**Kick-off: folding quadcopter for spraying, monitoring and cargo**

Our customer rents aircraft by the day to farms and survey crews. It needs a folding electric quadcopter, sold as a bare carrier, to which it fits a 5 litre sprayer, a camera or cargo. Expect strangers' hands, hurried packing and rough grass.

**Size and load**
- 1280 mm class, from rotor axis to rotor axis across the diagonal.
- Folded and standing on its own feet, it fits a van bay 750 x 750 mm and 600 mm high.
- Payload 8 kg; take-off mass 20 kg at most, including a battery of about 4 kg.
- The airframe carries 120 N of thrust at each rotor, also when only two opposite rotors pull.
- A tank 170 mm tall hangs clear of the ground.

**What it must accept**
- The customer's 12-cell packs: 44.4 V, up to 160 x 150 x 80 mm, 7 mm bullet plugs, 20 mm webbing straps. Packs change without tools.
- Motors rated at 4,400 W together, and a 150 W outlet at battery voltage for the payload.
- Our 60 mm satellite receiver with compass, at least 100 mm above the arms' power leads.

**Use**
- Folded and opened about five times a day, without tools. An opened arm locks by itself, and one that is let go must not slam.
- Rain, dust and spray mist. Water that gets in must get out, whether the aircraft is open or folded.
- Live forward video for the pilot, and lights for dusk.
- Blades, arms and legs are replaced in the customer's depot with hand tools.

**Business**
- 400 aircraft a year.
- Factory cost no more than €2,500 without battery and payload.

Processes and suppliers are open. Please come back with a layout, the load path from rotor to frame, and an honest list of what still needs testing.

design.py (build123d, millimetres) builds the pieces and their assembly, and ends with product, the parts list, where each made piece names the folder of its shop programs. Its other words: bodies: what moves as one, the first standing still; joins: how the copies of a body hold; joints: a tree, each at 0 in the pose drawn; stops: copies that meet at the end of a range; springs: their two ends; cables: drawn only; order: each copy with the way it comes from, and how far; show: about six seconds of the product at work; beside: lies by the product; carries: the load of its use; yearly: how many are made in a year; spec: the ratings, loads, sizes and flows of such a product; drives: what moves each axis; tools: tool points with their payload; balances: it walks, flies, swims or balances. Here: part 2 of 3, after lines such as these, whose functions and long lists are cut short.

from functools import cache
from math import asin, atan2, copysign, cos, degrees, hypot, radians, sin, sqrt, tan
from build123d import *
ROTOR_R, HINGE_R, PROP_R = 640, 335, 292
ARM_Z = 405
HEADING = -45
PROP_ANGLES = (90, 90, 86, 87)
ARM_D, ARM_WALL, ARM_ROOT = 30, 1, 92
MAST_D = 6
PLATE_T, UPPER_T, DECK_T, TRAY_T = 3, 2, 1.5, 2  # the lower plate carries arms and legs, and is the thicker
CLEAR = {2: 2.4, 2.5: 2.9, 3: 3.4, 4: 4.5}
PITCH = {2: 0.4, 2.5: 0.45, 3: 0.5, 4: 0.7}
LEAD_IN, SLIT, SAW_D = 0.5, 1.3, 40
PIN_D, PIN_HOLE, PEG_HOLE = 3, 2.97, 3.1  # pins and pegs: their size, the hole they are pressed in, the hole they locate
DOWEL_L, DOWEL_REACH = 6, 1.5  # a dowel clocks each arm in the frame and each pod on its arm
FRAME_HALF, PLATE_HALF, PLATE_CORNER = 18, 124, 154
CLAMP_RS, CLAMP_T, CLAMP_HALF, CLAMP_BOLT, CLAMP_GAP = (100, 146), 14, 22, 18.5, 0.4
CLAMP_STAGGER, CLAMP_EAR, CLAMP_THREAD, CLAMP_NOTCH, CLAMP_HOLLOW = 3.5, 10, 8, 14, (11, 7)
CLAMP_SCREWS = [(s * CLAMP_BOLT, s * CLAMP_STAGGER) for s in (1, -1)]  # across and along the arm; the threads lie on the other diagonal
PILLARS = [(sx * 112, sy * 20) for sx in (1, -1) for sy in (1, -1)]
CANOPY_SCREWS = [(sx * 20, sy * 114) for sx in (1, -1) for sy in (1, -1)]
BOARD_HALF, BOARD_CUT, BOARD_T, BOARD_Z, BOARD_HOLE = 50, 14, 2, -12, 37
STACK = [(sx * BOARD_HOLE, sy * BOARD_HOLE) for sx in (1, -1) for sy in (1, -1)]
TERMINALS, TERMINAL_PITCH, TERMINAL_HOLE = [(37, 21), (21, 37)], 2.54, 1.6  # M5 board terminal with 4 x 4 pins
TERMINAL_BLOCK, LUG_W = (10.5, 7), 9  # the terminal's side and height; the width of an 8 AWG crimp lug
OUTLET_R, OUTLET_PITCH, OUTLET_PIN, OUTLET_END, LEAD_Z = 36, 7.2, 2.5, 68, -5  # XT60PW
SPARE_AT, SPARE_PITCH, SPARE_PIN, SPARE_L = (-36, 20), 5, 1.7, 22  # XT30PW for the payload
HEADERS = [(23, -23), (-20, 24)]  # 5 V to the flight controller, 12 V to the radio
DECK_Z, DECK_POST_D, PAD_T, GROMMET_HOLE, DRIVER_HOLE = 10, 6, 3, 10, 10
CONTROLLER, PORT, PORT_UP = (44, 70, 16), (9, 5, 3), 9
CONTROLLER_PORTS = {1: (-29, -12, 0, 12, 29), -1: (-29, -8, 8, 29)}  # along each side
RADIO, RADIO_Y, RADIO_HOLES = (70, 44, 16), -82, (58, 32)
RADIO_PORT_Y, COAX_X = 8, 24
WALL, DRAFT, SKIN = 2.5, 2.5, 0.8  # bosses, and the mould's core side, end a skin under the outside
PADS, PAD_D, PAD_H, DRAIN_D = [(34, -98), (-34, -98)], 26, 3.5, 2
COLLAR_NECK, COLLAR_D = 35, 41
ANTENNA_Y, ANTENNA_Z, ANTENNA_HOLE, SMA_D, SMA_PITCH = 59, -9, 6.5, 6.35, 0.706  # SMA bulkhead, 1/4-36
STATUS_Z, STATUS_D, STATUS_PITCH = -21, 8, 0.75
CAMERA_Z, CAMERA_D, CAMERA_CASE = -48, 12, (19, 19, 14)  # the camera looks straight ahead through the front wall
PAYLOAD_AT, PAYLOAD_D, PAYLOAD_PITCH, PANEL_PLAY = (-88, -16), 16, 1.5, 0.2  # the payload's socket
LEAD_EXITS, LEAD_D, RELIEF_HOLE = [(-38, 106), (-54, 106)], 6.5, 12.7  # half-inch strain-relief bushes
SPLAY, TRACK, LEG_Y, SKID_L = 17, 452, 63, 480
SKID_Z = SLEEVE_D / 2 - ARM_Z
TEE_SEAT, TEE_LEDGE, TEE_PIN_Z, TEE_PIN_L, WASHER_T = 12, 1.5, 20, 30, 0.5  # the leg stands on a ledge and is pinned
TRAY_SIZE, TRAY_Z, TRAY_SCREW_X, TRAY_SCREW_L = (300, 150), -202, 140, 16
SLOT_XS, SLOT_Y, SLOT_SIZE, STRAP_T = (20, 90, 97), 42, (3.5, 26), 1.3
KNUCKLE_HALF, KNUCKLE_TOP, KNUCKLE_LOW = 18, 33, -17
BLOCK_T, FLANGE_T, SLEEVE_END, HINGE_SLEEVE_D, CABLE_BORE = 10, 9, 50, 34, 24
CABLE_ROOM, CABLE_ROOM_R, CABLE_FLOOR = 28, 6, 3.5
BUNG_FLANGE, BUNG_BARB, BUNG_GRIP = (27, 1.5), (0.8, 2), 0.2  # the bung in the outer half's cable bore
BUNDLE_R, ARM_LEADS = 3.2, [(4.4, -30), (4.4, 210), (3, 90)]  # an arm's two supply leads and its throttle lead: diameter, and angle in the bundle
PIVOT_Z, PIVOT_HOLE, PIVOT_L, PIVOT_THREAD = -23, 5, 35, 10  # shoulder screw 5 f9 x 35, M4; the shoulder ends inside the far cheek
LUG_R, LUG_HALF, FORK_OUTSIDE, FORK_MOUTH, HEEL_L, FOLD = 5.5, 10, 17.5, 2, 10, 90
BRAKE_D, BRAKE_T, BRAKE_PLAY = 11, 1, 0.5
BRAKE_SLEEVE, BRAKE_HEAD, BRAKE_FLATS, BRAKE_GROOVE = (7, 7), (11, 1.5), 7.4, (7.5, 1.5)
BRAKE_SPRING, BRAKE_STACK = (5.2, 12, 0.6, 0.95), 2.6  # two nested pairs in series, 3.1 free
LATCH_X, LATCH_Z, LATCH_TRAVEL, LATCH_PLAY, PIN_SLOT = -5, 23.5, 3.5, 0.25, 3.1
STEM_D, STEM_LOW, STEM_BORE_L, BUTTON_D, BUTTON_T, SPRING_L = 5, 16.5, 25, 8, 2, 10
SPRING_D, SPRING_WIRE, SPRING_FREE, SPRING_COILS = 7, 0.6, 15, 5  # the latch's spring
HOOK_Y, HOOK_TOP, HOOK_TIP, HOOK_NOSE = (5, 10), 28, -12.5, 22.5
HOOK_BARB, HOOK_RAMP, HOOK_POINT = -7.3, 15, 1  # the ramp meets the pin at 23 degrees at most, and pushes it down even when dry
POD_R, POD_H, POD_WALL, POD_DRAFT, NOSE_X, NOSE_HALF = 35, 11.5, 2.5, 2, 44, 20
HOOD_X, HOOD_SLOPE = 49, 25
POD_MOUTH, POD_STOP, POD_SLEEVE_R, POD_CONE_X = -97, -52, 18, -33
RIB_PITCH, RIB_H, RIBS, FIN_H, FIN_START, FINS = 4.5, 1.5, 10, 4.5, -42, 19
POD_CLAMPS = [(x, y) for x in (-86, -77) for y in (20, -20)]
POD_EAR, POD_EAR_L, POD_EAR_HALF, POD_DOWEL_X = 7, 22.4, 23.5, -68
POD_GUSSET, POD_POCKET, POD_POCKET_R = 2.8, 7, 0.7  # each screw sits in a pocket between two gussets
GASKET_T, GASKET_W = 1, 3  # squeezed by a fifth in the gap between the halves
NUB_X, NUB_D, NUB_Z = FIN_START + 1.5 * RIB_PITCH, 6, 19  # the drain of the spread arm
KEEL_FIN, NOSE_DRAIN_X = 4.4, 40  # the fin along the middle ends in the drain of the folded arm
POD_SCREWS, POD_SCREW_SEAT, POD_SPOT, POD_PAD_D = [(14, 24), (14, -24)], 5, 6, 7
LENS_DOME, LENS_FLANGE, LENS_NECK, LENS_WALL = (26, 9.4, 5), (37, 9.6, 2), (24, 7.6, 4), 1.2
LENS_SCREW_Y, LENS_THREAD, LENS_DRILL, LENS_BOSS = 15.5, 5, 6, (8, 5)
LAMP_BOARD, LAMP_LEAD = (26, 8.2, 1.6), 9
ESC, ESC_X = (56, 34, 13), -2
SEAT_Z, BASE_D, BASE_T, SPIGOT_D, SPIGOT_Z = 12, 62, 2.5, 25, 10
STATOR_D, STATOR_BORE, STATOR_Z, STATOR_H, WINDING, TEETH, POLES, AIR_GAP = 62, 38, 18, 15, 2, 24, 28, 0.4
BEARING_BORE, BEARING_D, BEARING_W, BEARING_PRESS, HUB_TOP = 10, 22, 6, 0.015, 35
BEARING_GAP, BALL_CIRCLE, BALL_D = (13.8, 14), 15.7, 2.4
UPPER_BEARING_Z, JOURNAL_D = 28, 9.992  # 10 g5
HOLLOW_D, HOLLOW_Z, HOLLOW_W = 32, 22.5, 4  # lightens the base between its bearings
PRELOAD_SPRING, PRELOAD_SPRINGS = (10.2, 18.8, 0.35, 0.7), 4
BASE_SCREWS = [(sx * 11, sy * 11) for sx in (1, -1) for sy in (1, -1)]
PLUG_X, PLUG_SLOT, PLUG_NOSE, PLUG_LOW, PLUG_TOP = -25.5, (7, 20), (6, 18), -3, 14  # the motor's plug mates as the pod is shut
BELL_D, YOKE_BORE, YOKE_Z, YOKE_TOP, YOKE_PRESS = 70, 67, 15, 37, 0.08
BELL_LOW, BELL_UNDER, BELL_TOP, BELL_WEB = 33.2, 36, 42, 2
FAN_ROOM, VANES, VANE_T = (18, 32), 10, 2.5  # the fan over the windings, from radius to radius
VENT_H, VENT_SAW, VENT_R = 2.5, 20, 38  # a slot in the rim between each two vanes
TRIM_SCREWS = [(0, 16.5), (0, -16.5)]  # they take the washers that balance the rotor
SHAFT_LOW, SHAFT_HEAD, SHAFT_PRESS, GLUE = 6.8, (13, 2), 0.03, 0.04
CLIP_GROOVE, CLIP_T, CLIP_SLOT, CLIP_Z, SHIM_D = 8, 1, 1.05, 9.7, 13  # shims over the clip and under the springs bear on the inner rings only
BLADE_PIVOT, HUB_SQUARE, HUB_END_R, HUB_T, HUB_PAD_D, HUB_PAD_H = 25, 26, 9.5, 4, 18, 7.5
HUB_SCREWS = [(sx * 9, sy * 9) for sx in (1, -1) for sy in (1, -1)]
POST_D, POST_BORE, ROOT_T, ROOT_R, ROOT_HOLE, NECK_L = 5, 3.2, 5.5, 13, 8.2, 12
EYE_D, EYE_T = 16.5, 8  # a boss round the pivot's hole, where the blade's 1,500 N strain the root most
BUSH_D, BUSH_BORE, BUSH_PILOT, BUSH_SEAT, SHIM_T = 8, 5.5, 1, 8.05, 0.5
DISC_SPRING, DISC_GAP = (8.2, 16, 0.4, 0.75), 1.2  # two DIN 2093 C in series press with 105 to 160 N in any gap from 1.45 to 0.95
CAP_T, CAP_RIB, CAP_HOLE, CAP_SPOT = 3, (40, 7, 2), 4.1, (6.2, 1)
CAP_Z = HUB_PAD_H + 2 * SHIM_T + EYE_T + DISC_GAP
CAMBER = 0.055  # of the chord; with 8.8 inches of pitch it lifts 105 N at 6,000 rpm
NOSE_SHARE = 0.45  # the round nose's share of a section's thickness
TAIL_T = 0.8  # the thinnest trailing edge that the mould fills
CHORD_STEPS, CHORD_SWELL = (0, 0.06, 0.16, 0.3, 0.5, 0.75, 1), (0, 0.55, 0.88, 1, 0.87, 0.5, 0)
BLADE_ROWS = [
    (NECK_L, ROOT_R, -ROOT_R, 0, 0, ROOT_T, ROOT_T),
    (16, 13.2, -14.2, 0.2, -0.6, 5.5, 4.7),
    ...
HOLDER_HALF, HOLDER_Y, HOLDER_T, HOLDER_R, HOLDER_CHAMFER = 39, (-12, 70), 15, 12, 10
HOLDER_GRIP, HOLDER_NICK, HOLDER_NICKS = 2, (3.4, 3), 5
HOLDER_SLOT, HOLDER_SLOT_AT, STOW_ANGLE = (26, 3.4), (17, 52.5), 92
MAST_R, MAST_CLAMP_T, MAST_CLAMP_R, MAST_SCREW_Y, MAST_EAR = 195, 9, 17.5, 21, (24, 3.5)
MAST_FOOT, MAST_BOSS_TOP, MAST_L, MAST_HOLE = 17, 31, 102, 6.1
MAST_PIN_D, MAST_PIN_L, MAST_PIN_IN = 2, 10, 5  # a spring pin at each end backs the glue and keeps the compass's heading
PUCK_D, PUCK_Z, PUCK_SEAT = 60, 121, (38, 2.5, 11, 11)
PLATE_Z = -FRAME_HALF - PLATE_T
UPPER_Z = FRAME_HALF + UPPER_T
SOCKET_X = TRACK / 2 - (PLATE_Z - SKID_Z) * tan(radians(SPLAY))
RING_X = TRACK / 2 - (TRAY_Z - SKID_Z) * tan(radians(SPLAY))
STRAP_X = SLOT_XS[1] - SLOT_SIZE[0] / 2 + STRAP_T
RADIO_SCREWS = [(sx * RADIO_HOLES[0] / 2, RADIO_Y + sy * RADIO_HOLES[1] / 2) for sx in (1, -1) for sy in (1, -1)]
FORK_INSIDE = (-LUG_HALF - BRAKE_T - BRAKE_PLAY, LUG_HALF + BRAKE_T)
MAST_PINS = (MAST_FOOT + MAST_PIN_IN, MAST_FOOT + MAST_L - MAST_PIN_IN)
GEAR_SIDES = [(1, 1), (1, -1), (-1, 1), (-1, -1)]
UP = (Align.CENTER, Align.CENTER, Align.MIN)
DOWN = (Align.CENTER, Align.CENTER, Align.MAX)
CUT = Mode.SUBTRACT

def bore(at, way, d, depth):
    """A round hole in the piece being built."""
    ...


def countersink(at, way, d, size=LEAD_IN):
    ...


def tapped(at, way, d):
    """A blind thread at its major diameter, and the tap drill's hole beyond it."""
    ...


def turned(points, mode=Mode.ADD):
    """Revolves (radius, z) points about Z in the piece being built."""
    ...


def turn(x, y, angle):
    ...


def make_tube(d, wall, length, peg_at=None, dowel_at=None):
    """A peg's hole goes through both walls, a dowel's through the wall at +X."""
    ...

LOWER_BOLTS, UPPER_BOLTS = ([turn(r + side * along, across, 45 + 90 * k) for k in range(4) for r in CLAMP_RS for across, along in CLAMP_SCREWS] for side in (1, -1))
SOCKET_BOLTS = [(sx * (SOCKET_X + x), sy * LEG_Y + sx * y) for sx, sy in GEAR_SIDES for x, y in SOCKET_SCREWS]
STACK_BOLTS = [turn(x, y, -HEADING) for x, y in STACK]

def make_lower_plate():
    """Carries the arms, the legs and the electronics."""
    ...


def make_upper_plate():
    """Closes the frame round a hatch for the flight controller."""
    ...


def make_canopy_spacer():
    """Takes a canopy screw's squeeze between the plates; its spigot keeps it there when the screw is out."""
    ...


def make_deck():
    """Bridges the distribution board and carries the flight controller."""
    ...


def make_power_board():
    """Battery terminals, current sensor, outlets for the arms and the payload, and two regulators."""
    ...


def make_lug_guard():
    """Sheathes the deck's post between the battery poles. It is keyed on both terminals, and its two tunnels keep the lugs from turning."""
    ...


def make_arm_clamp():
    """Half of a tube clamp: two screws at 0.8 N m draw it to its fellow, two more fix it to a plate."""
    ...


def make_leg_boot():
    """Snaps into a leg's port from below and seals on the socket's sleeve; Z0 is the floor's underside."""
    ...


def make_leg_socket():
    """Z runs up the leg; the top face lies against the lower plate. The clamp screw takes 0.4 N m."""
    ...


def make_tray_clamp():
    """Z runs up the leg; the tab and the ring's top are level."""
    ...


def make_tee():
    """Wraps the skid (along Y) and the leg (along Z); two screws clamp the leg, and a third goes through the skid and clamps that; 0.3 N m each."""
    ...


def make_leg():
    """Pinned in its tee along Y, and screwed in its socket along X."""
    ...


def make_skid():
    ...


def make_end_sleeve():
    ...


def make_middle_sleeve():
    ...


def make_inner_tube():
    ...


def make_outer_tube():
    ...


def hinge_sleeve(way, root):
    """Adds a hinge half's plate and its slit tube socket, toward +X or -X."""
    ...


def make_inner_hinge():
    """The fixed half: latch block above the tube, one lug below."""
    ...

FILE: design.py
def make_outer_hinge():
    """The swinging half: two hooks for the latch pin, and a fork whose heels end the fold."""
    heel, catch, throat = PIVOT_Z - KNUCKLE_LOW, LATCH_X - PIN_D / 2 - LATCH_PLAY, LATCH_Z + PIN_D / 2 + LATCH_PLAY
    point = HOOK_NOSE + (HOOK_BARB - HOOK_TIP) * tan(radians(HOOK_RAMP))
    with BuildPart() as half:
        hinge_sleeve(1, FLANGE_T)
        for side, inside in zip((1, -1), FORK_INSIDE):
            with BuildSketch(Plane.XZ.offset(-inside)) as lug:
                Polygon((0, KNUCKLE_LOW + 1), (0, KNUCKLE_LOW - 0.3), (-1.2, KNUCKLE_LOW - 0.3), (-4.7, PIVOT_Z + 3.2), (heel, PIVOT_Z - 1),
                        (heel, PIVOT_Z - HEEL_L), (0, PIVOT_Z - HEEL_L), (FLANGE_T, PIVOT_Z + 1), (FLANGE_T, KNUCKLE_LOW + 1), align=None)
                fillet(lug.vertices().filter_by(lambda v: abs(v.X + 4.7) < 0.01 or v.X > heel + 0.01 and v.Y < PIVOT_Z + 2), 4)
            extrude(amount=side * FORK_OUTSIDE + inside)
            with BuildSketch(Plane.XZ.offset(side * HOOK_Y[0])) as hook:
                Polygon((1, HOOK_TOP), (-7, HOOK_TOP), (HOOK_TIP, point + HOOK_POINT), (HOOK_TIP, point), (HOOK_BARB, HOOK_NOSE), (catch, HOOK_NOSE),
                        (catch, throat), (0, throat), (0, HOOK_NOSE), (1, HOOK_NOSE), align=None)
                fillet(hook.vertices().filter_by(lambda v: abs(v.Y - throat) < 0.01), 1.5)
            extrude(amount=side * (HOOK_Y[1] - HOOK_Y[0]))
        with BuildSketch(Plane.XY.offset(KNUCKLE_LOW)):  # the fork's lead-in
            near, far = FORK_INSIDE
            Polygon((heel, near - LEAD_IN), (heel + FORK_MOUTH, near), (heel + FORK_MOUTH, far), (heel, far + LEAD_IN), align=None)
        extrude(amount=PIVOT_Z - HEEL_L - KNUCKLE_LOW, mode=CUT)
        with Locations((0, -FORK_OUTSIDE, PIVOT_Z)):  # keys the brake's sleeve
            Box(2 * KNUCKLE_HALF, 2 * BRAKE_GROOVE[1], BRAKE_GROOVE[0], mode=CUT)
        bore((0, 0, PIVOT_Z), (0, 1, 0), PIVOT_HOLE, KNUCKLE_HALF)
        bore((0, 0, PIVOT_Z), (0, -1, 0), BRAKE_SLEEVE[0], KNUCKLE_HALF)
    return half.part


def brake_sleeve_outside():
    """From the face that rubs, up to the head."""
    r, length, (head, thick) = BRAKE_SLEEVE[0] / 2 - 0.015, BRAKE_SLEEVE[1], BRAKE_HEAD
    return [(r - 0.2, 0), (r, 0.2), (r, length - thick), (head / 2, length - thick), (head / 2, length)]


def make_brake_sleeve():
    """Slides in the fork's near cheek and carries the pivot bolt there; its flats keep it from turning with the lug."""
    with BuildPart() as sleeve:
        turned([(PIVOT_HOLE / 2, 0), *brake_sleeve_outside(), (PIVOT_HOLE / 2, BRAKE_SLEEVE[1])])
        Box(BRAKE_HEAD[0], BRAKE_FLATS, BRAKE_SLEEVE[1], align=UP, mode=Mode.INTERSECT)
    return sleeve.part


def make_cable_bung():
    """Snaps into the outer hinge's cable bore and grips the leads, so that a folded arm takes in no water; Z0 is the underside of its flange."""
    neck, (flange, thick), (barb, lead) = (CABLE_BORE + BUNG_GRIP) / 2, BUNG_FLANGE, BUNG_BARB
    with BuildPart() as bung:
        turned([(0, -thick), (flange / 2, -thick), (flange / 2, 0), (neck, 0), (neck, CABLE_FLOOR), (neck + barb, CABLE_FLOOR),
                (neck - LEAD_IN, CABLE_FLOOR + lead), (neck - 2, CABLE_FLOOR + lead), (neck - 3, CABLE_FLOOR - 1), (0, CABLE_FLOOR - 1)])
        for d, angle in ARM_LEADS:
            with Locations(turn(BUNDLE_R, 0, angle)):
                Hole((d - BUNG_GRIP) / 2)
    return bung.part


def button_profile():
    r, top = STEM_D / 2 - 0.03, KNUCKLE_TOP + SPRING_L
    return [(0, STEM_LOW), (r - 0.4, STEM_LOW), (r, STEM_LOW + 0.4), (r, top), (BUTTON_D / 2, top), (BUTTON_D / 2, top + BUTTON_T - 0.4),
            (BUTTON_D / 2 - 0.4, top + BUTTON_T), (0, top + BUTTON_T)]


def make_latch_button():
    """Stem, pin, slots and hooks get PTFE grease: 15 N then frees a hanging arm."""
    with BuildPart() as button:
        turned(button_profile())
        bore((0, -STEM_D, LATCH_Z), (0, 1, 0), PIN_HOLE, 2 * STEM_D)
    return button.part


def make_latch_spring():
    return make_tube(SPRING_D, SPRING_WIRE, SPRING_L)


# ---------------------------------------------------------------- motor pod

def pod_plan(inset, nose=NOSE_X):
    r, tail = POD_R - inset, (POD_STOP + inset, POD_SLEEVE_R - 1 - inset)
    touch = turn(r, 0, degrees(atan2(tail[1], tail[0])) - 90 + degrees(asin(r / hypot(*tail))))
    with BuildSketch() as outline:
        Circle(r)
        Polygon(touch, tail, (tail[0], -tail[1]), (touch[0], -touch[1]), align=None)
        Rectangle(nose - inset, 2 * (NOSE_HALF - inset), align=(Align.MIN, Align.CENTER))
        fillet(outline.vertices().filter_by(lambda v: 20 < v.X < POD_R), 6 + inset)
        fillet(outline.vertices().group_by(Axis.X)[-1], 3.7 - inset)
    return outline.sketch


def half_round(points):
    """The upper half of a body turned about X from (x, radius) points."""
    return Solid.revolve(Face(Wire.make_polygon([(x, r, 0) for x, r in points])), 180, Axis.X)


def over_hood(inset):
    """All that lies over the cone that slopes from the motor's rim down the nose."""
    start, top = POD_R - 2, POD_H + 1 - inset / cos(radians(HOOD_SLOPE))
    return make_round((start, top), (start + 25, top - 25 * tan(radians(HOOD_SLOPE))), (start + 25, POD_H + 2), (start, POD_H + 2))


@cache
def pod_room(hooded, grow=0):
    """The inside of a pod half: tube seat, cable funnel and controller bay."""
    with BuildPart() as room:
        extrude(pod_plan(POD_WALL - grow), POD_H - POD_WALL + grow, (0, 0, 1), taper=POD_DRAFT + 1)
        fillet(room.faces().sort_by(Axis.Z)[-1].edges(), 0.6)
        if hooded:
            add(over_hood(POD_WALL - grow).split(Plane.YZ), mode=CUT)
        add(half_round([(POD_MOUTH, 0), (POD_MOUTH, ARM_D / 2 + LEAD_IN + grow), (POD_MOUTH + LEAD_IN, ARM_D / 2 + grow), (POD_STOP, ARM_D / 2 + grow),
                        (POD_STOP + 0.1, 13.5 + grow), (POD_CONE_X, 7.5 + grow), (POD_CONE_X, 0)]))
    return room.part


def fin_reach(x):
    """A cooling fin ends short of the pod's rim, and of its screws."""
    if abs(x - POD_SCREWS[0][0]) < RIB_PITCH:
        return POD_SCREWS[0][1] - 4
    if x < -12:
        return 0.4 * x + 34
    return max(sqrt(max((POD_R - 3) ** 2 - (abs(x) + 1) ** 2, 0)), NOSE_HALF - 3)


def lamp_window():
    """The notch for the lens in the lower half's nose; its sides lean 4 degrees, for the die's shut-off."""
    wide, high, _ = LENS_NECK
    with BuildPart() as window:
        with BuildSketch(Plane.YZ.offset(NOSE_X - POD_WALL - 1.5)):
            Trapezoid(wide + 1.4, CLAMP_GAP + high + 0.2, 86, align=(Align.CENTER, Align.MIN))
        extrude(amount=POD_WALL + 2.5)
    return window.part


def pod_shoulder(reach, r, outline):
    """A slope from the top of each ear, that far out, up to that radius of the sleeve, within a drafted outline."""
    tip = (reach, POD_EAR)
    half = [(reach, 0), tip, turn(r, 0, degrees(atan2(POD_EAR, reach)) + 90 - degrees(asin(r / hypot(*tip))))]
    with BuildPart() as shoulder:
        with BuildSketch(Plane.YZ.offset(POD_MOUTH)):
            Polygon(*half, *[(-y, z) for y, z in reversed(half)], align=None)
        extrude(amount=POD_STOP - POD_MOUTH)
        extrude(outline, POD_SLEEVE_R, (0, 0, 1), taper=POD_DRAFT, mode=Mode.INTERSECT)
    return shoulder.part


def pod_ears():
    """The clamp's ears, blended into the sleeve; three of its ribs run out to their tips as gussets. The screws take 0.5 N m."""
    middle = (POD_CLAMPS[0][0] + POD_CLAMPS[-1][0]) / 2
    with BuildSketch() as plate:
        with Locations((middle, 0)):
            RectangleRounded(POD_EAR_L, 2 * POD_EAR_HALF, 1)
    with BuildSketch() as gusset:
        with Locations((middle, 0)):
            Rectangle(POD_GUSSET, 2 * POD_EAR_HALF)
    blend = pod_shoulder(POD_EAR_HALF - 2.5, POD_SLEEVE_R - 0.1, plate.sketch)
    rib = pod_shoulder(POD_EAR_HALF - 0.6, POD_SLEEVE_R + RIB_H - 0.1, gusset.sketch)
    with BuildPart() as ears:
        extrude(plate.sketch, POD_EAR, (0, 0, 1), taper=POD_DRAFT)
        add(blend)
        with GridLocations(2 * RIB_PITCH, 0, 3, 1):
            add(rib)
    return ears.part


def pod_pocket(x, y):
    with BuildPart() as pocket:
        with BuildSketch(Plane.XY.offset(POD_EAR)):
            SlotCenterPoint((x, 1.5 * y), (x, y), POD_POCKET)
        extrude(amount=POD_SLEEVE_R, taper=-1.5)
        fillet(pocket.faces().sort_by(Axis.Z)[0].edges(), POD_POCKET_R)
    return pocket.part


def pod_half(hooded):
    """A die-cast half with its open side down: ribbed sleeve, round body and nose."""
    ribs = [POD_MOUTH + 2 + RIB_PITCH * k for k in range(RIBS)]
    ears, pockets = pod_ears(), [pod_pocket(x, y) for x, y in POD_CLAMPS]
    with BuildPart() as ribbing:
        for x in ribs:
            add(half_round([(x - 1.4, POD_SLEEVE_R - 1), (x - 0.7, POD_SLEEVE_R + RIB_H), (x + 0.7, POD_SLEEVE_R + RIB_H), (x + 1.4, POD_SLEEVE_R - 1)]))
        with BuildSketch(Plane.YZ):
            Trapezoid(2 * POD_SLEEVE_R + 1, 25, 85, align=(Align.CENTER, Align.MIN))
        extrude(amount=POD_MOUTH, mode=Mode.INTERSECT)
    with BuildPart() as half:
        extrude(pod_plan(0, HOOD_X if hooded else NOSE_X), POD_H, (0, 0, 1), taper=POD_DRAFT)
        fillet(half.faces().sort_by(Axis.Z)[-1].edges(), 2 if hooded else 1.5)
        if hooded:
            add(over_hood(0).split(Plane.YZ), mode=CUT)
        add(half_round([(POD_MOUTH, 0), (POD_MOUTH + 0.6, POD_SLEEVE_R), (POD_STOP + 2, POD_SLEEVE_R), (POD_CONE_X, POD_H - 0.5), (POD_CONE_X, 0)]))
        add(ribbing.part)
        with BuildSketch(Plane.XY.offset(ARM_D / 2)):  # smooth spine
            with Locations(((ribs[0] + ribs[-1]) / 2 + 0.5, 0)):
                RectangleRounded(ribs[-1] - ribs[0] + 1, 12, 1)
        extrude(amount=POD_SLEEVE_R + RIB_H + 0.2 - ARM_D / 2, taper=5)
        add(ears)
        add(pockets, mode=CUT)
        add(pod_room(hooded), mode=CUT)
        for x, y in POD_SCREWS:
            with BuildSketch(Plane.XY.offset(POD_H - POD_WALL + 0.5)):
                SlotCenterPoint((x * 1.03, y * 1.03), (x, y), 9.5)
            extrude(amount=POD_WALL - POD_H - 0.5, taper=POD_DRAFT)
        split(bisect_by=Plane.XY.offset(CLAMP_GAP))  # the gasket's gap, which the clamp screws close on the tube
        with Locations(*POD_SCREWS):  # stops for the gasket
            Cylinder(POD_PAD_D / 2, CLAMP_GAP, align=UP)
    return half.part


@cache
def pod_top_casting():
    with BuildPart() as top:
        add(pod_half(True))
        with Locations((0, 0, POD_H - 0.5)):
            Cylinder(BASE_D / 2, SEAT_Z - POD_H + 0.5, align=UP)
    return top.part


def plug_slot(low, high):
    """The way for the motor's plug, in the piece being built."""
    with BuildSketch(Plane.XY.offset(low)) as slot:
        with Locations((PLUG_X, 0)):
            SlotOverall(PLUG_SLOT[1], PLUG_SLOT[0], rotation=90)
    extrude(slot.sketch, high - low, mode=CUT)


def make_pod_top():
    with BuildPart() as top:
        add(pod_top_casting())
        under = POD_H - POD_WALL
        bore((0, 0, under), (0, 0, 1), SPIGOT_D, 5)
        countersink((0, 0, SEAT_Z), (0, 0, -1), SPIGOT_D)
        for x, y in BASE_SCREWS:
            bore((x, y, under), (0, 0, 1), CLEAR[3], 5)
        plug_slot(under, SEAT_Z)
        for x, y in POD_CLAMPS:
            bore((x, y, 0), (0, 0, 1), CLEAR[3], POD_EAR)
        for x, y in POD_SCREWS:
            tapped((x, y, 0), (0, 0, 1), 3)
    return top.part


@cache
def pod_bottom_casting():
    with BuildPart() as bottom:
        with BuildSketch(Plane.XY.offset(POD_H - 0.5)):
            for x in [FIN_START + RIB_PITCH * k for k in range(FINS)]:
                with Locations((x, 0)):
                    RectangleRounded(2.4, 2 * fin_reach(x), 1)
            SlotCenterPoint(((NUB_X + NOSE_DRAIN_X) / 2, 0), (NOSE_DRAIN_X, 0), KEEL_FIN)
        extrude(amount=FIN_H + 0.5, taper=4)
        with BuildSketch(Plane.XY.offset(POD_H - 0.5)):
            with Locations((NUB_X, 0)):
                Circle(NUB_D / 2)
        extrude(amount=NUB_Z - POD_H + 0.5, taper=POD_DRAFT)
        add(pod_room(False), mode=CUT)
        add(pod_half(False))
        with BuildSketch(Plane.XY.offset(POD_H - POD_WALL + 0.5)):  # bosses for the lens screws
            with Locations((NOSE_X - LENS_BOSS[0] / 2 - 1, 0)), GridLocations(0, 2 * LENS_SCREW_Y + 1, 1, 2):
                RectangleRounded(*LENS_BOSS, 1)
        extrude(amount=CLAMP_GAP + POD_WALL - POD_H - 0.5, taper=1)
        add(lamp_window(), mode=CUT)
    return bottom.part


NOSE = Pos(NOSE_X, 0, 0) * Rot(0, -POD_DRAFT, 0) * Pos(0, 0, CLAMP_GAP + LENS_NECK[1] / 2)  # the lens's seat on the lower half, X square to it
LENS_SCREWS = [NOSE * Pos(0, y, 0) for y in (LENS_SCREW_Y, -LENS_SCREW_Y)]


def make_pod_bottom():
    with BuildPart() as bottom:
        add(pod_bottom_casting())
        for x, y in POD_CLAMPS:
            bore((x, y, 0), (0, 0, 1), 3, POD_EAR)
        for x, y in POD_SCREWS:
            bore((x, y, 0), (0, 0, 1), CLEAR[3], POD_SCREW_SEAT)
            bore((x, y, POD_SCREW_SEAT), (0, 0, 1), POD_SPOT, POD_H + FIN_H)
        bore((POD_DOWEL_X, 0, 0), (0, 0, 1), PIN_HOLE, ARM_D)
        for x in (NUB_X, NOSE_DRAIN_X):
            bore((x, 0, 0), (0, 0, 1), DRAIN_D, NUB_Z)
        for place in LENS_SCREWS:
            bore(place.position, -place.x_axis.direction, 2, LENS_THREAD)
            bore(place.position, -place.x_axis.direction, 2 - PITCH[2], LENS_DRILL)
    return bottom.part


def make_pod_gasket():
    """Runs from the tube along one flank, over the lens and back."""
    length = POD_CONE_X - POD_MOUTH
    with BuildPart() as gasket:
        with BuildSketch():
            add(pod_plan(0))
            with Locations((POD_MOUTH + LEAD_IN, 0)):
                Rectangle(length, 2 * POD_SLEEVE_R, align=(Align.MIN, Align.CENTER))
                Rectangle(length, ARM_D, align=(Align.MIN, Align.CENTER), mode=CUT)
            add(pod_plan(GASKET_W), mode=CUT)
        extrude(amount=GASKET_T)
    return gasket.part


def make_lens():
    """Z points out of the pod's nose, Y up; the neck is bedded in sealant."""
    flush = (LENS_NECK[1] - LENS_FLANGE[1]) / 2
    with BuildPart() as lens:
        with BuildSketch():
            with Locations((0, flush)):
                RectangleRounded(*LENS_FLANGE[:2], 1.5)
        extrude(amount=LENS_FLANGE[2], taper=1)
        with BuildSketch(Plane.XY.offset(LENS_FLANGE[2])):
            with Locations((0, flush)):
                RectangleRounded(*LENS_DOME[:2], 2)
        extrude(amount=LENS_DOME[2] - LENS_FLANGE[2], taper=1.5)
        fillet(lens.faces().sort_by(Axis.Z)[-1].edges(), 1)
        with BuildSketch():
            RectangleRounded(*LENS_NECK[:2], 0.6)
        extrude(amount=-LENS_NECK[2], taper=0.7)
        with BuildSketch(Plane.XY.offset(-LENS_NECK[2])):
            RectangleRounded(LENS_NECK[0] - 2 * LENS_WALL, LENS_NECK[1] - 2 * LENS_WALL, 0.6)
        extrude(amount=LENS_NECK[2] + LENS_DOME[2] - 1.5 * LENS_WALL, taper=1, mode=CUT)
        with GridLocations(2 * LENS_SCREW_Y, 0, 2, 1):
            Hole(CLEAR[2] / 2)
    return lens.part


def make_lamp_board():
    """Three white LEDs behind the lens, under a conformal coat."""
    with BuildPart() as board:
        Box(*LAMP_BOARD, align=UP)
    return board.part


# ---------------------------------------------------------------- motor

def base_outside():
    hub = (STATOR_BORE - GLUE) / 2
    spigot = (SPIGOT_D - 0.06) / 2
    return [(spigot - 0.3, SPIGOT_Z), (spigot, SPIGOT_Z + 0.3), (spigot, SEAT_Z), (BASE_D / 2, SEAT_Z), (BASE_D / 2, SEAT_Z + BASE_T),
            (hub + 2, SEAT_Z + BASE_T), (hub + 2, STATOR_Z), (hub, STATOR_Z), (hub, HUB_TOP - LEAD_IN), (hub - LEAD_IN, HUB_TOP)]


def base_inside():
    r = (BEARING_D - BEARING_PRESS) / 2
    return [(r + 0.3, HUB_TOP), (r, HUB_TOP - 0.3), (r, UPPER_BEARING_Z), (r - 1, UPPER_BEARING_Z),
            (r - 1, SPIGOT_Z + BEARING_W), (r, SPIGOT_Z + BEARING_W), (r, SPIGOT_Z + 0.3), (r + 0.3, SPIGOT_Z)]


def make_motor_base():
    """Carries the stator, and two sealed 6900-2RS C3 bearings that are pressed into N7 seats with retaining compound."""
    with BuildPart() as base:
        turned(base_outside() + base_inside())
        bore((0, 0, HOLLOW_Z), (0, 0, 1), HOLLOW_D, HOLLOW_W)
        for x, y in BASE_SCREWS:
            tapped((x, y, SEAT_Z), (0, 0, 1), 3)
        plug_slot(SEAT_Z, SEAT_Z + BASE_T)
    return base.part


def bell_outside():
    r, spigot = BELL_D / 2, (YOKE_BORE + YOKE_PRESS) / 2
    return [(spigot - 0.3, BELL_LOW), (spigot, BELL_LOW + 0.3), (spigot, YOKE_TOP), (r - 0.2, YOKE_TOP), (r, YOKE_TOP + 0.2), (r, BELL_TOP - 1), (r - 1, BELL_TOP)]


def make_bell():
    """Its vanes draw air in under the yoke, up through the windings and out at the rim."""
    r, roof = BEARING_BORE / 2, BELL_TOP - BELL_WEB
    with BuildPart() as bell:
        turned(bell_outside() + [(r + 0.3, BELL_TOP), (r, BELL_TOP - 0.3), (r, BELL_UNDER), (FAN_ROOM[1], BELL_UNDER), (FAN_ROOM[1], BELL_LOW)])
        with BuildSketch(Plane.XY.offset(roof)) as fan:
            Circle(FAN_ROOM[1] - 0.2)
            Circle(FAN_ROOM[0], mode=CUT)
            with PolarLocations(FAN_ROOM[1], VANES, 90):
                Rectangle(2 * FAN_ROOM[0], VANE_T, mode=CUT)
            fillet(fan.vertices(), 2.8)
        extrude(amount=BELL_UNDER - roof, mode=CUT)
        with BuildSketch(Plane.XY.offset(roof)):
            with PolarLocations(VENT_R, VANES, 90 + 180 / VANES):
                Circle(VENT_SAW / 2)
        extrude(amount=-VENT_H, mode=CUT)
        for x, y in HUB_SCREWS + TRIM_SCREWS:
            bore((x, y, BELL_TOP), (0, 0, -1), 3, BELL_TOP - BELL_UNDER)
    return bell.part

def make_yoke():
    """The steel ring that closes the magnets' flux, pressed on the bell with retaining compound; warmth tightens it."""
    r, inner = BELL_D / 2, YOKE_BORE / 2
    with BuildPart() as yoke:
        turned([(inner + 0.3, YOKE_Z), (r - 0.4, YOKE_Z), (r, YOKE_Z + 0.4), (r, YOKE_TOP - 0.4), (r - 0.4, YOKE_TOP), (inner + 0.3, YOKE_TOP),
                (inner, YOKE_TOP - 0.3), (inner, YOKE_Z + 0.3)])
    return yoke.part


def shaft_profile(stock=0):
    """From the tip up, with stock on the two ground diameters."""
    r, press, head = JOURNAL_D / 2 + stock, (BEARING_BORE + SHAFT_PRESS) / 2 + stock, SHAFT_HEAD[0] / 2 - 0.03
    top = BELL_TOP + SHAFT_HEAD[1]
    return [(r - LEAD_IN - stock, SHAFT_LOW), (r, SHAFT_LOW + LEAD_IN + stock), (r, BELL_UNDER), (press, BELL_UNDER + 0.3), (press, BELL_TOP),
            (head, BELL_TOP), (head, top - LEAD_IN), (head - LEAD_IN, top)]


def make_shaft():
    """Its head pilots the propeller hub; the g5 journal slides in the bearings; the groove takes a DIN 6799 clip."""
    with BuildPart() as shaft:
        turned([(0, SHAFT_LOW), *shaft_profile(), (0, BELL_TOP + SHAFT_HEAD[1])])
        low = CLIP_Z - CLIP_SLOT
        turned([(CLIP_GROOVE / 2, low), (BEARING_BORE, low), (BEARING_BORE, CLIP_Z), (CLIP_GROOVE / 2, CLIP_Z)], CUT)
    return shaft.part


# ---------------------------------------------------------------- propeller

def hub_outline():
    """A lozenge from the square of posts to the two round pads."""
    half, r = HUB_SQUARE / 2, HUB_END_R
    x, y = turn(r, 0, degrees(atan2(half, half - BLADE_PIVOT) + asin(r / hypot(half, half - BLADE_PIVOT))) - 90)
    with BuildSketch() as outline:
        with BuildLine():
            for s in (1, -1):
                Polyline((s * (BLADE_PIVOT + x), s * y), (s * half, s * half), (-s * half, s * half), (-s * (BLADE_PIVOT + x), s * y))
                RadiusArc((s * (BLADE_PIVOT + x), s * y), (s * (BLADE_PIVOT + x), -s * y), r)
        make_face()
        fillet(outline.vertices().filter_by(lambda v: abs(v.Y) > half - 0.01), 6)
    return outline.sketch


def make_hub_base():
    with BuildPart() as hub:
        extrude(hub_outline(), HUB_T, (0, 0, 1))
        with GridLocations(2 * BLADE_PIVOT, 0, 2, 1):
            Cylinder(HUB_PAD_D / 2, HUB_PAD_H, align=UP)
            Hole(2)
        for side in (1, -1):
            bore((side * BLADE_PIVOT, 0, HUB_PAD_H), (0, 0, -1), BUSH_SEAT, BUSH_PILOT)
        with Locations(*HUB_SCREWS):
            Hole(CLEAR[3] / 2)
        Hole(SHAFT_HEAD[0] / 2)
    return hub.part


def make_hub_cap():
    with BuildPart() as cap:
        extrude(hub_outline(), CAP_T, (0, 0, 1))
        with BuildSketch(Plane.XY.offset(CAP_T)):
            SlotOverall(*CAP_RIB[:2])
        extrude(amount=CAP_RIB[2])
        with GridLocations(2 * BLADE_PIVOT, 0, 2, 1):
            Hole(CAP_HOLE / 2)
        for side in (1, -1):
            bore((side * BLADE_PIVOT, 0, 0), (0, 0, 1), BUSH_SEAT, BUSH_PILOT)
        with Locations(*[(x, y, CAP_T) for x, y in HUB_SCREWS]):
            CounterBoreHole(CLEAR[3] / 2, CAP_SPOT[0] / 2, CAP_SPOT[1])
    return cap.part


def make_hub_post():
    return make_tube(POST_D, (POST_D - POST_BORE) / 2, CAP_Z - HUB_T)


def make_blade_bush():
    """Piloted in hub and cap and clamped by the blade's bolt; it centres the springs, and the blade turns on it."""
    return make_tube(BUSH_D, (BUSH_D - BUSH_BORE) / 2, CAP_Z - HUB_PAD_H + 2 * BUSH_PILOT)


def aerofoil_share(row):
    """0 at the square neck, 1 along the span."""
    return (ROOT_T - row[-1]) / (ROOT_T - TAIL_T)


def camber(row, u):
    """A point of a section's middle line; u runs from the leading to the trailing edge."""
    x, lead, trail, lead_z, trail_z = row[:5]
    return Vector(x, lead + u * (trail - lead), lead_z + u * (trail_z - lead_z) + 4 * CAMBER * (lead - trail) * u * (1 - u) * aerofoil_share(row))


def blade_section(row):
    """Back, trailing edge, face and round nose."""
    thick, tail = row[5:]
    nose = thick * (1 - (1 - NOSE_SHARE) * aerofoil_share(row))
    start = 0.4 * nose * aerofoil_share(row) / (row[1] - row[2])
    edges = [nose if u < 0.3 else tail for u in CHORD_STEPS]
    upper, lower = ([camber(row, start + (1 - start) * u) + Vector(0, 0, side * (edge + (thick - edge) * swell) / 2)
                     for u, swell, edge in zip(CHORD_STEPS, CHORD_SWELL, edges)] for side in (1, -1))
    return Wire([Edge.make_spline(upper, parameters=CHORD_STEPS), Edge.make_line(upper[-1], lower[-1]),
                 Edge.make_spline(lower[::-1], parameters=[1 - u for u in CHORD_STEPS[::-1]]),
                 Edge.make_spline([lower[0], camber(row, 0), upper[0]], parameters=(0, 0.5, 1))])


@cache
def make_blade_ccw():
    """23 x 8.8 inch folding blade, about its pivot; the two of a rotor are paired by their moment, within 3 g mm."""
    with BuildPart() as blade:
        with BuildSketch():
            Circle(ROOT_R)
            Rectangle(NECK_L, 2 * ROOT_R, align=(Align.MIN, Align.CENTER))
        extrude(amount=ROOT_T / 2, both=True)
        add(Solid.make_loft([blade_section(row) for row in BLADE_ROWS]))
        with BuildSketch():
            Circle(EYE_D / 2)
        extrude(amount=EYE_T / 2, both=True, taper=1)
        bore((0, 0, -EYE_T / 2), (0, 0, 1), ROOT_HOLE, EYE_T)
    return blade.part


def make_blade_cw():
    with BuildPart() as blade:
        add(mirror(make_blade_ccw(), Plane.XZ, mode=Mode.PRIVATE))
    return blade.part


def make_blade_holder():
    """Pushed over the tips of two stowed blades and then on to the tube, it keeps the rotor from turning while the arm is folded."""
    seat, (back, front) = (ARM_D - HOLDER_GRIP) / 2, HOLDER_Y
    with BuildPart() as holder:
        with BuildSketch() as outline:
            with Locations((0, back)):
                Rectangle(2 * HOLDER_HALF, front - back, align=(Align.CENTER, Align.MIN))
            fillet(outline.vertices().group_by(Axis.Y)[-1], HOLDER_R)
            chamfer(outline.vertices().group_by(Axis.Y)[0], HOLDER_CHAMFER)
            Circle(seat, mode=CUT)
            with Locations((0, back)):  # the mouth's lead-in
                Trapezoid(2 * seat + 6, 6, 55, align=(Align.CENTER, Align.MIN), mode=CUT)
            with PolarLocations(seat, HOLDER_NICKS, 0, 180, endpoint=True):
                SlotOverall(2 * HOLDER_NICK[1], HOLDER_NICK[0], mode=CUT)
            with Locations((0, HOLDER_SLOT_AT[1])), GridLocations(2 * HOLDER_SLOT_AT[0], 0, 2, 1):
                SlotOverall(*HOLDER_SLOT, mode=CUT)
        extrude(amount=HOLDER_T)
    return holder.part


# ---------------------------------------------------------------- satellite mast

def mast_half(boss, hole):
    with BuildPart() as half:
        with BuildSketch() as outline:
            Circle(MAST_CLAMP_R)
            Rectangle(2 * MAST_EAR[0], 2 * MAST_EAR[1])
            if boss:
                Rectangle(MAST_CLAMP_T, MAST_BOSS_TOP, align=(Align.CENTER, Align.MIN))
            fillet(outline.vertices().filter_by(lambda v: abs(hypot(v.X, v.Y) - MAST_CLAMP_R) < 0.01), 1.6)
            Circle(ARM_D / 2, mode=CUT)
            split(bisect_by=Plane.XZ.offset(-CLAMP_GAP), keep=Keep.BOTTOM)
        extrude(amount=MAST_CLAMP_T / 2, both=True)
        for x in (MAST_SCREW_Y, -MAST_SCREW_Y):
            bore((x, 0, 0), (0, 1, 0), hole, MAST_EAR[1])
        if boss:
            bore((0, MAST_FOOT, 0), (0, 1, 0), MAST_HOLE, MAST_BOSS_TOP)
            bore((0, MAST_PINS[0], -MAST_CLAMP_T), (0, 0, 1), MAST_PIN_D, 2 * MAST_CLAMP_T)
    return half.part


def make_mast_clamp():
    return mast_half(True, CLEAR[2.5])


def make_mast_strap():
    return mast_half(False, 2.5)


def make_mast():
    with BuildPart() as mast:
        Cylinder(MAST_D / 2, MAST_L, align=UP)
        for z in MAST_PINS:
            bore((-MAST_D, 0, z - MAST_FOOT), (1, 0, 0), MAST_PIN_D, 2 * MAST_D)
    return mast.part


def seat_outside():
    d, thick, neck, deep = PUCK_SEAT
    return [(neck / 2 - 1, -deep), (neck / 2, -deep + 1), (neck / 2, -thick - 3), (neck / 2 + 3, -thick), (d / 2, -thick), (d / 2, 0)]


def make_puck_seat():
    with BuildPart() as seat:
        turned([(0, -PUCK_SEAT[3]), *seat_outside(), (0, 0)])
        bore((0, 0, MAST_FOOT + MAST_L - PUCK_Z), (0, 0, -1), MAST_HOLE, PUCK_SEAT[3])
        bore((-PUCK_SEAT[2], 0, MAST_PINS[1] - PUCK_Z), (1, 0, 0), MAST_PIN_D, 2 * PUCK_SEAT[2])
    return seat.part


# ---------------------------------------------------------------- bought parts

def hex_key(top, across, depth):
    with BuildSketch(Plane.XY.offset(top)) as key:
        RegularPolygon(across / 2, 6, major_radius=False)
    extrude(key.sketch, -depth, mode=CUT)


@cache
def make_cap_screw(d, length):
    """ISO 4762."""
    head, key = {2: (3.8, 1.5), 2.5: (4.5, 2), 3: (5.5, 2.5), 4: (7, 3)}[d]
    with BuildPart() as screw:
        turned([(0, -length), (d / 2, -length), (d / 2, 0), (head / 2, 0), (head / 2, 0.9 * d), (head / 2 - 0.1 * d, d), (0, d)])
        hex_key(d, key, 0.55 * d)
    return screw.part


@cache
def make_button_screw(d, length):
    """ISO 7380."""
    head, high, key = {3: (5.7, 1.65, 2), 4: (7.6, 2.2, 2.5)}[d]
    with BuildPart() as screw:
        with BuildSketch(Plane.XZ):
            with BuildLine():
                Polyline((0.4 * d, high), (0, high), (0, -length), (d / 2, -length), (d / 2, 0), (head / 2, 0), (head / 2, 0.15 * high))
                RadiusArc((head / 2, 0.15 * high), (0.4 * d, high), -d)
            make_face()
        revolve(axis=Axis.Z)
        hex_key(high, key, 0.6 * high)
    return screw.part


@cache
def make_hexagon(across, high, d, collar=0):
    """A nut or pillar; collar is a locknut's ring."""
    with BuildPart() as nut:
        with BuildSketch():
            RegularPolygon(across / 2, 6, major_radius=False)
        extrude(amount=high)
        if collar:
            Cylinder(0.47 * across, high + collar, align=UP)
        Hole(d / 2)
    return nut.part


@cache
def make_round(*points):
    """A bought part of revolution from (radius, z) points."""
    with BuildPart() as part:
        turned(points)
    return part.part


def make_ring(bore_d, d, low, high):
    return make_round((bore_d / 2, low), (d / 2, low), (d / 2, high), (bore_d / 2, high))


def make_grommet(wall):
    neck, rim = GROMMET_HOLE / 2, GROMMET_HOLE / 2 + 1.5
    return make_round((3.4, -1.5), (rim, -1.5), (rim, 0), (neck, 0), (neck, wall), (rim, wall), (rim, wall + 1.5), (3.4, wall + 1.5))


def make_strain_relief():
    """Squeezed on to its lead and snapped into the floor from outside."""
    lead, neck = LEAD_D / 2, RELIEF_HOLE / 2
    return make_round((lead, -2), (neck + 0.8, -2), (neck + 0.8, 0), (neck, 0), (neck, WALL), (neck + 0.3, WALL), (neck - 0.6, WALL + 6), (lead, WALL + 6))


def make_shoulder_screw():
    shoulder, tip = (PIVOT_HOLE - 0.03) / 2, -PIVOT_L - PIVOT_THREAD
    with BuildPart() as screw:
        turned([(0, tip), (2, tip), (2, -PIVOT_L), (shoulder, -PIVOT_L), (shoulder, 0), (4.5, 0), (4.5, 3.6), (4.1, 4), (0, 4)])
        hex_key(4, 2.5, 2.4)
    return screw.part


def make_disc_spring(bore_d, d, thick, high):
    return make_round((d / 2, 0), (d / 2, thick), (bore_d / 2, high), (bore_d / 2, high - thick))


def make_bearing():
    """The outer and the inner ring of a 6900; its balls are drawn as one ring with the outer."""
    race, (inside, outside) = Pos(0, 0, BEARING_W / 2), BEARING_GAP
    with BuildPart() as outer:
        add(make_ring(outside, BEARING_D, 0, BEARING_W))
        add(race * Solid.make_torus(BALL_CIRCLE / 2, BALL_D / 2))
    with BuildPart() as inner:
        add(make_ring(BEARING_BORE, inside, 0, BEARING_W))
        add(race * Solid.make_torus(BALL_CIRCLE / 2, BALL_D / 2 + 0.03), mode=CUT)
    return outer.part, inner.part


def make_clip():
    """DIN 6799, size 8."""
    with BuildPart() as clip:
        with BuildSketch():
            Circle(8)
            Circle(CLIP_GROOVE / 2, mode=CUT)
            Rectangle(10, 6.8, align=(Align.MIN, Align.CENTER), mode=CUT)
        extrude(amount=CLIP_T)
    return clip.part


def make_stator():
    """24 wound teeth on a laminated ring."""
    with BuildPart() as stator:
        with BuildSketch(Plane.XY.offset(STATOR_Z)):
            Circle(STATOR_D / 2)
            Circle(STATOR_BORE / 2, mode=CUT)
            with PolarLocations(STATOR_D / 2, TEETH, 180 / TEETH):
                Rectangle(18, 1.2, mode=CUT)
        extrude(amount=STATOR_H)
        with Locations((0, 0, STATOR_Z + STATOR_H / 2)):
            with PolarLocations(25.7, TEETH):
                Box(7, 4.4, STATOR_H + 2 * WINDING)
    return stator.part


def make_magnet_ring():
    """28 arc magnets on a carrier band."""
    with BuildPart() as ring:
        with BuildSketch(Plane.XY.offset(STATOR_Z)):
            Circle((YOKE_BORE - GLUE) / 2)
            Circle(STATOR_D / 2 + AIR_GAP, mode=CUT)
            with PolarLocations(STATOR_D / 2 + AIR_GAP, POLES):
                Rectangle(3, 1.2, mode=CUT)
        extrude(amount=STATOR_H)
    return ring.part


def make_case(size, radius, holes=(), ports=()):
    """The case of a bought unit, with tapped M3 holes in its top, and keyed sockets at (side, y, z) in its flanks."""
    with BuildPart() as case:
        with BuildSketch():
            RectangleRounded(*size[:2], radius)
        extrude(amount=size[2])
        for x, y in holes:
            bore((x, y, size[2]), (0, 0, -1), 3, 8)
        for side, y, z in ports:
            with BuildSketch(Plane.YZ.offset(side * size[0] / 2)):
                with Locations((y, z)):
                    Rectangle(*PORT[:2])
                    Rectangle(PORT[0] / 3, PORT[1] / 2 + 1, align=(Align.CENTER, Align.MIN))
            extrude(amount=-side * PORT[2], mode=CUT)
    return case.part


def make_radio():
    """Sockets for its supply, the flight controller and the camera at the sides, two coaxial ones at the rear."""
    ports = [(side, way * RADIO_PORT_Y, RADIO[2] / 2) for side, way in ((1, 1), (-1, 1), (-1, -1))]
    with BuildPart() as radio:
        add(make_case(RADIO, 4, [(x, y - RADIO_Y) for x, y in RADIO_SCREWS], ports))
        for side in (1, -1):
            bore((side * COAX_X, RADIO[1] / 2, RADIO[2] / 2), (0, -1, 0), 4, PORT[2])
    return radio.part


def plug_nose(play=0):
    """The motor plug's keyed section."""
    with BuildSketch() as nose:
        with Locations((PLUG_X, 0)):
            RectangleRounded(PLUG_NOSE[0] + play, PLUG_NOSE[1] + play, 2.5)
            Rectangle((PLUG_NOSE[0] + play) / 2, (PLUG_NOSE[1] + play) / 2 - 1.5, align=Align.MIN)
    return nose.sketch


def make_phase_plug():
    """Three bullets in a keyed body that is potted into the motor's base; its lip seals in the pod's roof."""
    with BuildPart() as plug:
        with BuildSketch(Plane.XY.offset(POD_H - POD_WALL)):
            with Locations((PLUG_X, 0)):
                SlotOverall(PLUG_SLOT[1] - GLUE, PLUG_SLOT[0] - GLUE, rotation=90)
        extrude(amount=PLUG_TOP - POD_H + POD_WALL)
        extrude(Pos(0, 0, PLUG_LOW) * plug_nose(), POD_H - POD_WALL - PLUG_LOW, (0, 0, 1))
    return plug.part


def make_speed_controller():
    """Potted, with a floating socket for the motor's plug in its top; about the rotor's axis."""
    with BuildPart() as controller:
        with Locations((ESC_X, 0, POD_WALL - POD_H)):
            add(make_case(ESC, 5))
        extrude(Pos(0, 0, PLUG_LOW) * plug_nose(0.3), ESC[2], (0, 0, 1), mode=CUT)
    return controller.part


def make_outlet(wide, high, length, pitch, pin):
    """An angled XT socket with its plug in it, along X from its pins."""
    with BuildPart() as outlet:
        with BuildSketch(Plane.YZ.offset(-2)):
            with Locations((0, high / 2)):
                RectangleRounded(wide, high, 1.5)
        extrude(amount=length + 2)
        with GridLocations(0, pitch, 1, 2):
            Cylinder(pin / 2, BOARD_T + 0.5, align=DOWN)
    return outlet.part


def make_terminal():
    """An M5 board terminal with its screw and the lead's crimp lug, which points along Y."""
    with BuildPart() as terminal:
        with Locations(Rot(0, 0, -HEADING)):
            Box(TERMINAL_BLOCK[0], *TERMINAL_BLOCK, align=UP)
        with Locations((0, 3, TERMINAL_BLOCK[1])):
            Box(LUG_W, 15, 1.5, align=UP)
        Cylinder(4.2, 12, align=UP)
        with Locations((0, 14, 10)):
            Cylinder(3.6, 10, rotation=(90, 0, 0))
    return terminal.part


def make_antenna():
    """An elbow antenna on an SMA bulkhead stud; X is square to the wall."""
    with BuildPart() as antenna:
        add(Rot(0, 90, 0) * make_round((0, -9), (SMA_D / 2, -9), (SMA_D / 2, 0), (4.6, 0), (4.6, 3), (3.6, 3), (3.6, 7), (5.2, 7), (5.2, 22), (4.4, 22), (4.4, 36), (0, 36)))
        with Locations((38, 0, 0)):
            add(make_round((0, 6.5), (4, 6.5), (5.4, 4.5), (5.4, -27), (4.3, -31), (3.2, -118), (2, -120), (0, -120)))
    return antenna.part


def make_camera():
    """A 19 mm camera whose M12 barrel points along Z through the wall."""
    with BuildPart() as camera:
        with Locations((0, 0, -WALL)):
            Box(*CAMERA_CASE, align=DOWN)
            Cylinder(CAMERA_D / 2, WALL + 2, align=UP)
        bore((0, 0, 2), (0, 0, -1), 8, 1)
    return camera.part


def make_status_lamp():
    """Its bezel lies on the wall, Z out of it."""
    return make_round((0, -13), (STATUS_D / 2, -13), (STATUS_D / 2, 0), (5.5, 0), (5.5, 0.8), (4.6, 1.6), (3.6, 1.6), (3.4, 0.6), (0, 1.2))


def make_payload_socket():
    """A sealed M12 socket, its flange against the floor from below, with its blanking plug in; Z0 is the floor's underside."""
    with BuildPart() as socket:
        turned([(0, -2), (10, -2), (10, 0), (PAYLOAD_D / 2, 0), (PAYLOAD_D / 2, 14), (0, 14)])
        hex_key(0, 6, 2)
    return socket.part


def make_strap():
    """A slack hook-and-loop strap through two slots, with its buckle."""
    path = [(-STRAP_X, -14), (-40, -22), (40, -22), (STRAP_X, -12), (STRAP_X, 13), (52, 24), (22, 29), (-8, 19), (-48, 26), (-STRAP_X, 14)]
    with BuildPart() as strap:
        with BuildSketch(Plane.XZ) as loop:
            Polygon(*path, align=None)
            fillet(loop.vertices().filter_by(lambda v: abs(v.X) > STRAP_X - 0.01), 9)
            fillet(loop.vertices().filter_by(lambda v: any(hypot(v.X - x, v.Y - z) < 0.01 for x, z in path)), 45)
            offset(amount=-STRAP_T, mode=CUT)
        extrude(amount=10, both=True)
        with Locations(Pos(-70, 0, 19.2) * Rot(0, -16, 0)):
            Box(12, 26, 4)
    return strap.part


# ---------------------------------------------------------------- places

LEVEL = Pos(0, 0, ARM_Z)
BODY = LEVEL * Rot(0, 0, HEADING)
ARMS = [LEVEL * Rot(0, 0, 90 * k) for k in range(4)]
HINGES = [arm * Pos(HINGE_R, 0, 0) for arm in ARMS]
PODS = [arm * Pos(ROTOR_R, 0, 0) for arm in ARMS]
HUBS = [pod * Pos(0, 0, BELL_TOP) * Rot(0, 0, angle) for pod, angle in zip(PODS, PROP_ANGLES)]
PIVOTS = [hub * Rot(0, 0, angle) * Pos(BLADE_PIVOT, 0, 0) for hub in HUBS for angle in (0, 180)]
SIDES = [BODY * Pos(0, sy * LEG_Y) * Rot(0, 0, 90 - 90 * sx) for sx, sy in GEAR_SIDES]
SOCKETS = [side * Pos(SOCKET_X, 0, PLATE_Z) * Rot(0, -SPLAY, 0) for side in SIDES]
RINGS = [side * Pos(RING_X, 0, TRAY_Z) * Rot(0, -SPLAY, 0) for side in SIDES]
TEES = [side * Pos(TRACK / 2, 0, SKID_Z) * Rot(0, -SPLAY, 0) for side in SIDES]
SKIDS = [BODY * Pos(sx * TRACK / 2, 0, SKID_Z) * Rot(-90, 0, 0) for sx in (1, -1)]
MAST = ARMS[2] * Pos(MAST_R, 0, 0)
FLIP, ALONG_X, BACK_X = Rot(180, 0, 0), Rot(0, 90, 0), Rot(0, -90, 0)
ALONG_Y, BACK_Y, ACROSS = Rot(-90, 0, 0), Rot(90, 0, 0), Location(Plane.YZ)
LAMPS = [pod * FLIP * NOSE * FLIP * ACROSS for pod in PODS]
CONTROLLER_Z = DECK_Z + DECK_T + PAD_T

if __name__ == "__main__":
    arm_clamp, inner_tube, outer_tube = make_arm_clamp(), make_inner_tube(), make_outer_tube()
    inner_hinge, outer_hinge, button, spring = make_inner_hinge(), make_outer_hinge(), make_latch_button(), make_latch_spring()
    pod_top, pod_bottom, lens, lamp_board = make_pod_top(), make_pod_bottom(), make_lens(), make_lamp_board()
    motor_base, bell, yoke, shaft, gasket = make_motor_base(), make_bell(), make_yoke(), make_shaft(), make_pod_gasket()
    stator, magnets, clip, esc = make_stator(), make_magnet_ring(), make_clip(), make_speed_controller()
    outer_ring, inner_ring = make_bearing()
    phase_plug, preload_spring, boot = make_phase_plug(), make_disc_spring(*PRELOAD_SPRING), make_leg_boot()
    hub_base, hub_cap, post, bush = make_hub_base(), make_hub_cap(), make_hub_post(), make_blade_bush()
    blade_ccw, blade_cw = make_blade_ccw(), make_blade_cw()
    socket, leg, tray_clamp, tee, skid = make_leg_socket(), make_leg(), make_tray_clamp(), make_tee(), make_skid()
    end_sleeve, middle_sleeve, strap, antenna = make_end_sleeve(), make_middle_sleeve(), make_strap(), make_antenna()
    terminal, canopy_spacer, pivot_bolt = make_terminal(), make_canopy_spacer(), make_shoulder_screw()
    outlet = make_outlet(15.6, 8.6, OUTLET_END - OUTLET_R, OUTLET_PITCH, OUTLET_PIN)
    press_nut = make_round((1.5, -0.9), (2.1, -0.9), (2.1, 0), (3.15, 0), (3.15, 1.5), (1.5, 1.5))
    brake, shim, disc_spring = make_ring(PIVOT_HOLE, BRAKE_D, 0, BRAKE_T), make_ring(8.4, HUB_PAD_D, 0, SHIM_T), make_disc_spring(*DISC_SPRING)
    brake_sleeve, brake_spring, bung, holder = make_brake_sleeve(), make_disc_spring(*BRAKE_SPRING), make_cable_bung(), make_blade_holder()
    washer, dowel = make_ring(3.2, 7, 0, WASHER_T), make_round((0, 0), (PIN_D / 2, 0), (PIN_D / 2, DOWEL_L), (0, DOWEL_L))
    collar = make_round((15, -5.6), (19.5, -5.6), (19.5, -3.4), (COLLAR_NECK / 2, -3.4), (COLLAR_NECK / 2, 0), (COLLAR_D / 2, 0),
                        (COLLAR_D / 2, 3.5), (COLLAR_D / 2 - 0.8, 5.6), (COLLAR_D / 2 - 2.8, 6.6), (15, 6.6))
    plug = make_round((0, 0), (3.8, 0), (6, -7), (6, -35), (3.5, -35), (3.5, -25), (0, -25))
    puck = make_round((0, 0), (20, 0), (23, 3), (PUCK_D / 2 - 1, 7.5), (PUCK_D / 2, 9), (PUCK_D / 2, 11), (29, 12), (27.5, 12.4),
                      (27.5, 11.6), (26.8, 11.6), (26.8, 13.6), (26, 14.2), (15, 15.5), (0, 16))
    thumb_screw = make_round((0, -TRAY_SCREW_L), (2, -TRAY_SCREW_L), (2, 0), (4, 0), (4, 7.5), (3.5, 8), (0, 8))
    latch_pin = make_round((0, 0), (PIN_D / 2, 0), (PIN_D / 2, 2 * KNUCKLE_HALF), (0, 2 * KNUCKLE_HALF))
    controller = make_case(CONTROLLER, 4, ports=[(side, y, PORT_UP) for side, ys in CONTROLLER_PORTS.items() for y in ys])

    assembly = Compound(children=[
        BODY * Pos(0, 0, PLATE_Z) * make_lower_plate(),  # Lower plate-1
        BODY * Pos(0, 0, FRAME_HALF) * make_upper_plate(),  # Upper plate-1
        *[BODY * Pos(x, y, PLATE_Z) * FLIP * press_nut for x, y in STACK_BOLTS],  # Press nut
        *[BODY * Pos(x, y, -FRAME_HALF) * press_nut for x, y in SOCKET_BOLTS],  # Press nut
        *[arm * Pos(r, 0, 0) * turned_over * ACROSS * arm_clamp for turned_over in (FLIP, Pos()) for arm in ARMS for r in CLAMP_RS],  # Arm clamp
        *[arm * Pos(r + along, across, CLAMP_EAR) * make_cap_screw(3, 16) for arm in ARMS for r in CLAMP_RS for across, along in CLAMP_SCREWS],  # Clamp bolt
        *[BODY * Pos(x, y, PLATE_Z) * FLIP * make_cap_screw(3, 8) for x, y in LOWER_BOLTS],  # Plate screw
        *[BODY * Pos(x, y, UPPER_Z) * make_cap_screw(3, 8) for x, y in UPPER_BOLTS],  # Plate screw
        *[arm * Pos(r, 0, DOWEL_REACH - ARM_D / 2 - DOWEL_L) * dowel for r in (CLAMP_RS[0], ROTOR_R + POD_DOWEL_X) for arm in ARMS],  # Tube dowel
        *[BODY * Pos(x, y, -FRAME_HALF) * canopy_spacer for x, y in CANOPY_SCREWS],  # Canopy spacer
        *[BODY * Pos(x, y, -FRAME_HALF) * make_hexagon(5.5, 2 * FRAME_HALF, 3) for x, y in PILLARS],  # Frame pillar
        *[BODY * Pos(x, y, UPPER_Z) * make_cap_screw(3, 8) for x, y in PILLARS],  # Pillar screw
        *[LEVEL * Pos(x, y, -FRAME_HALF) * make_ring(3.2, 6, 0, BOARD_Z + FRAME_HALF) for x, y in STACK],  # Board spacer
        LEVEL * Pos(0, 0, BOARD_Z) * make_power_board(),  # Power board-1
        *[arm * Pos(OUTLET_R, 0, BOARD_Z + BOARD_T) * outlet for arm in ARMS],  # Arm outlet
        LEVEL * Pos(*SPARE_AT, BOARD_Z + BOARD_T) * Rot(0, 0, 180) * make_outlet(10.2, 5.2, SPARE_L, SPARE_PITCH, SPARE_PIN),  # Payload outlet-1
        *[LEVEL * Pos(x, y, BOARD_Z + BOARD_T) * Rot(0, 0, HEADING) * terminal for x, y in TERMINALS],  # Battery terminal
        *[LEVEL * Pos(x, y, 0) * make_ring(3.2, DECK_POST_D, BOARD_Z + BOARD_T, DECK_Z) for x, y in STACK],  # Deck spacer
        LEVEL * Pos(*STACK[0], BOARD_Z + BOARD_T) * Rot(0, 0, HEADING) * make_lug_guard(),  # Lug guard-1
        LEVEL * Pos(0, 0, DECK_Z) * make_deck(),  # Deck-1
        LEVEL * Pos(*HEADERS[0], DECK_Z) * make_grommet(DECK_T),  # Deck grommet-1
        *[LEVEL * Pos(x, y, DECK_Z + DECK_T) * make_cap_screw(3, 35) for x, y in STACK],  # Deck screw
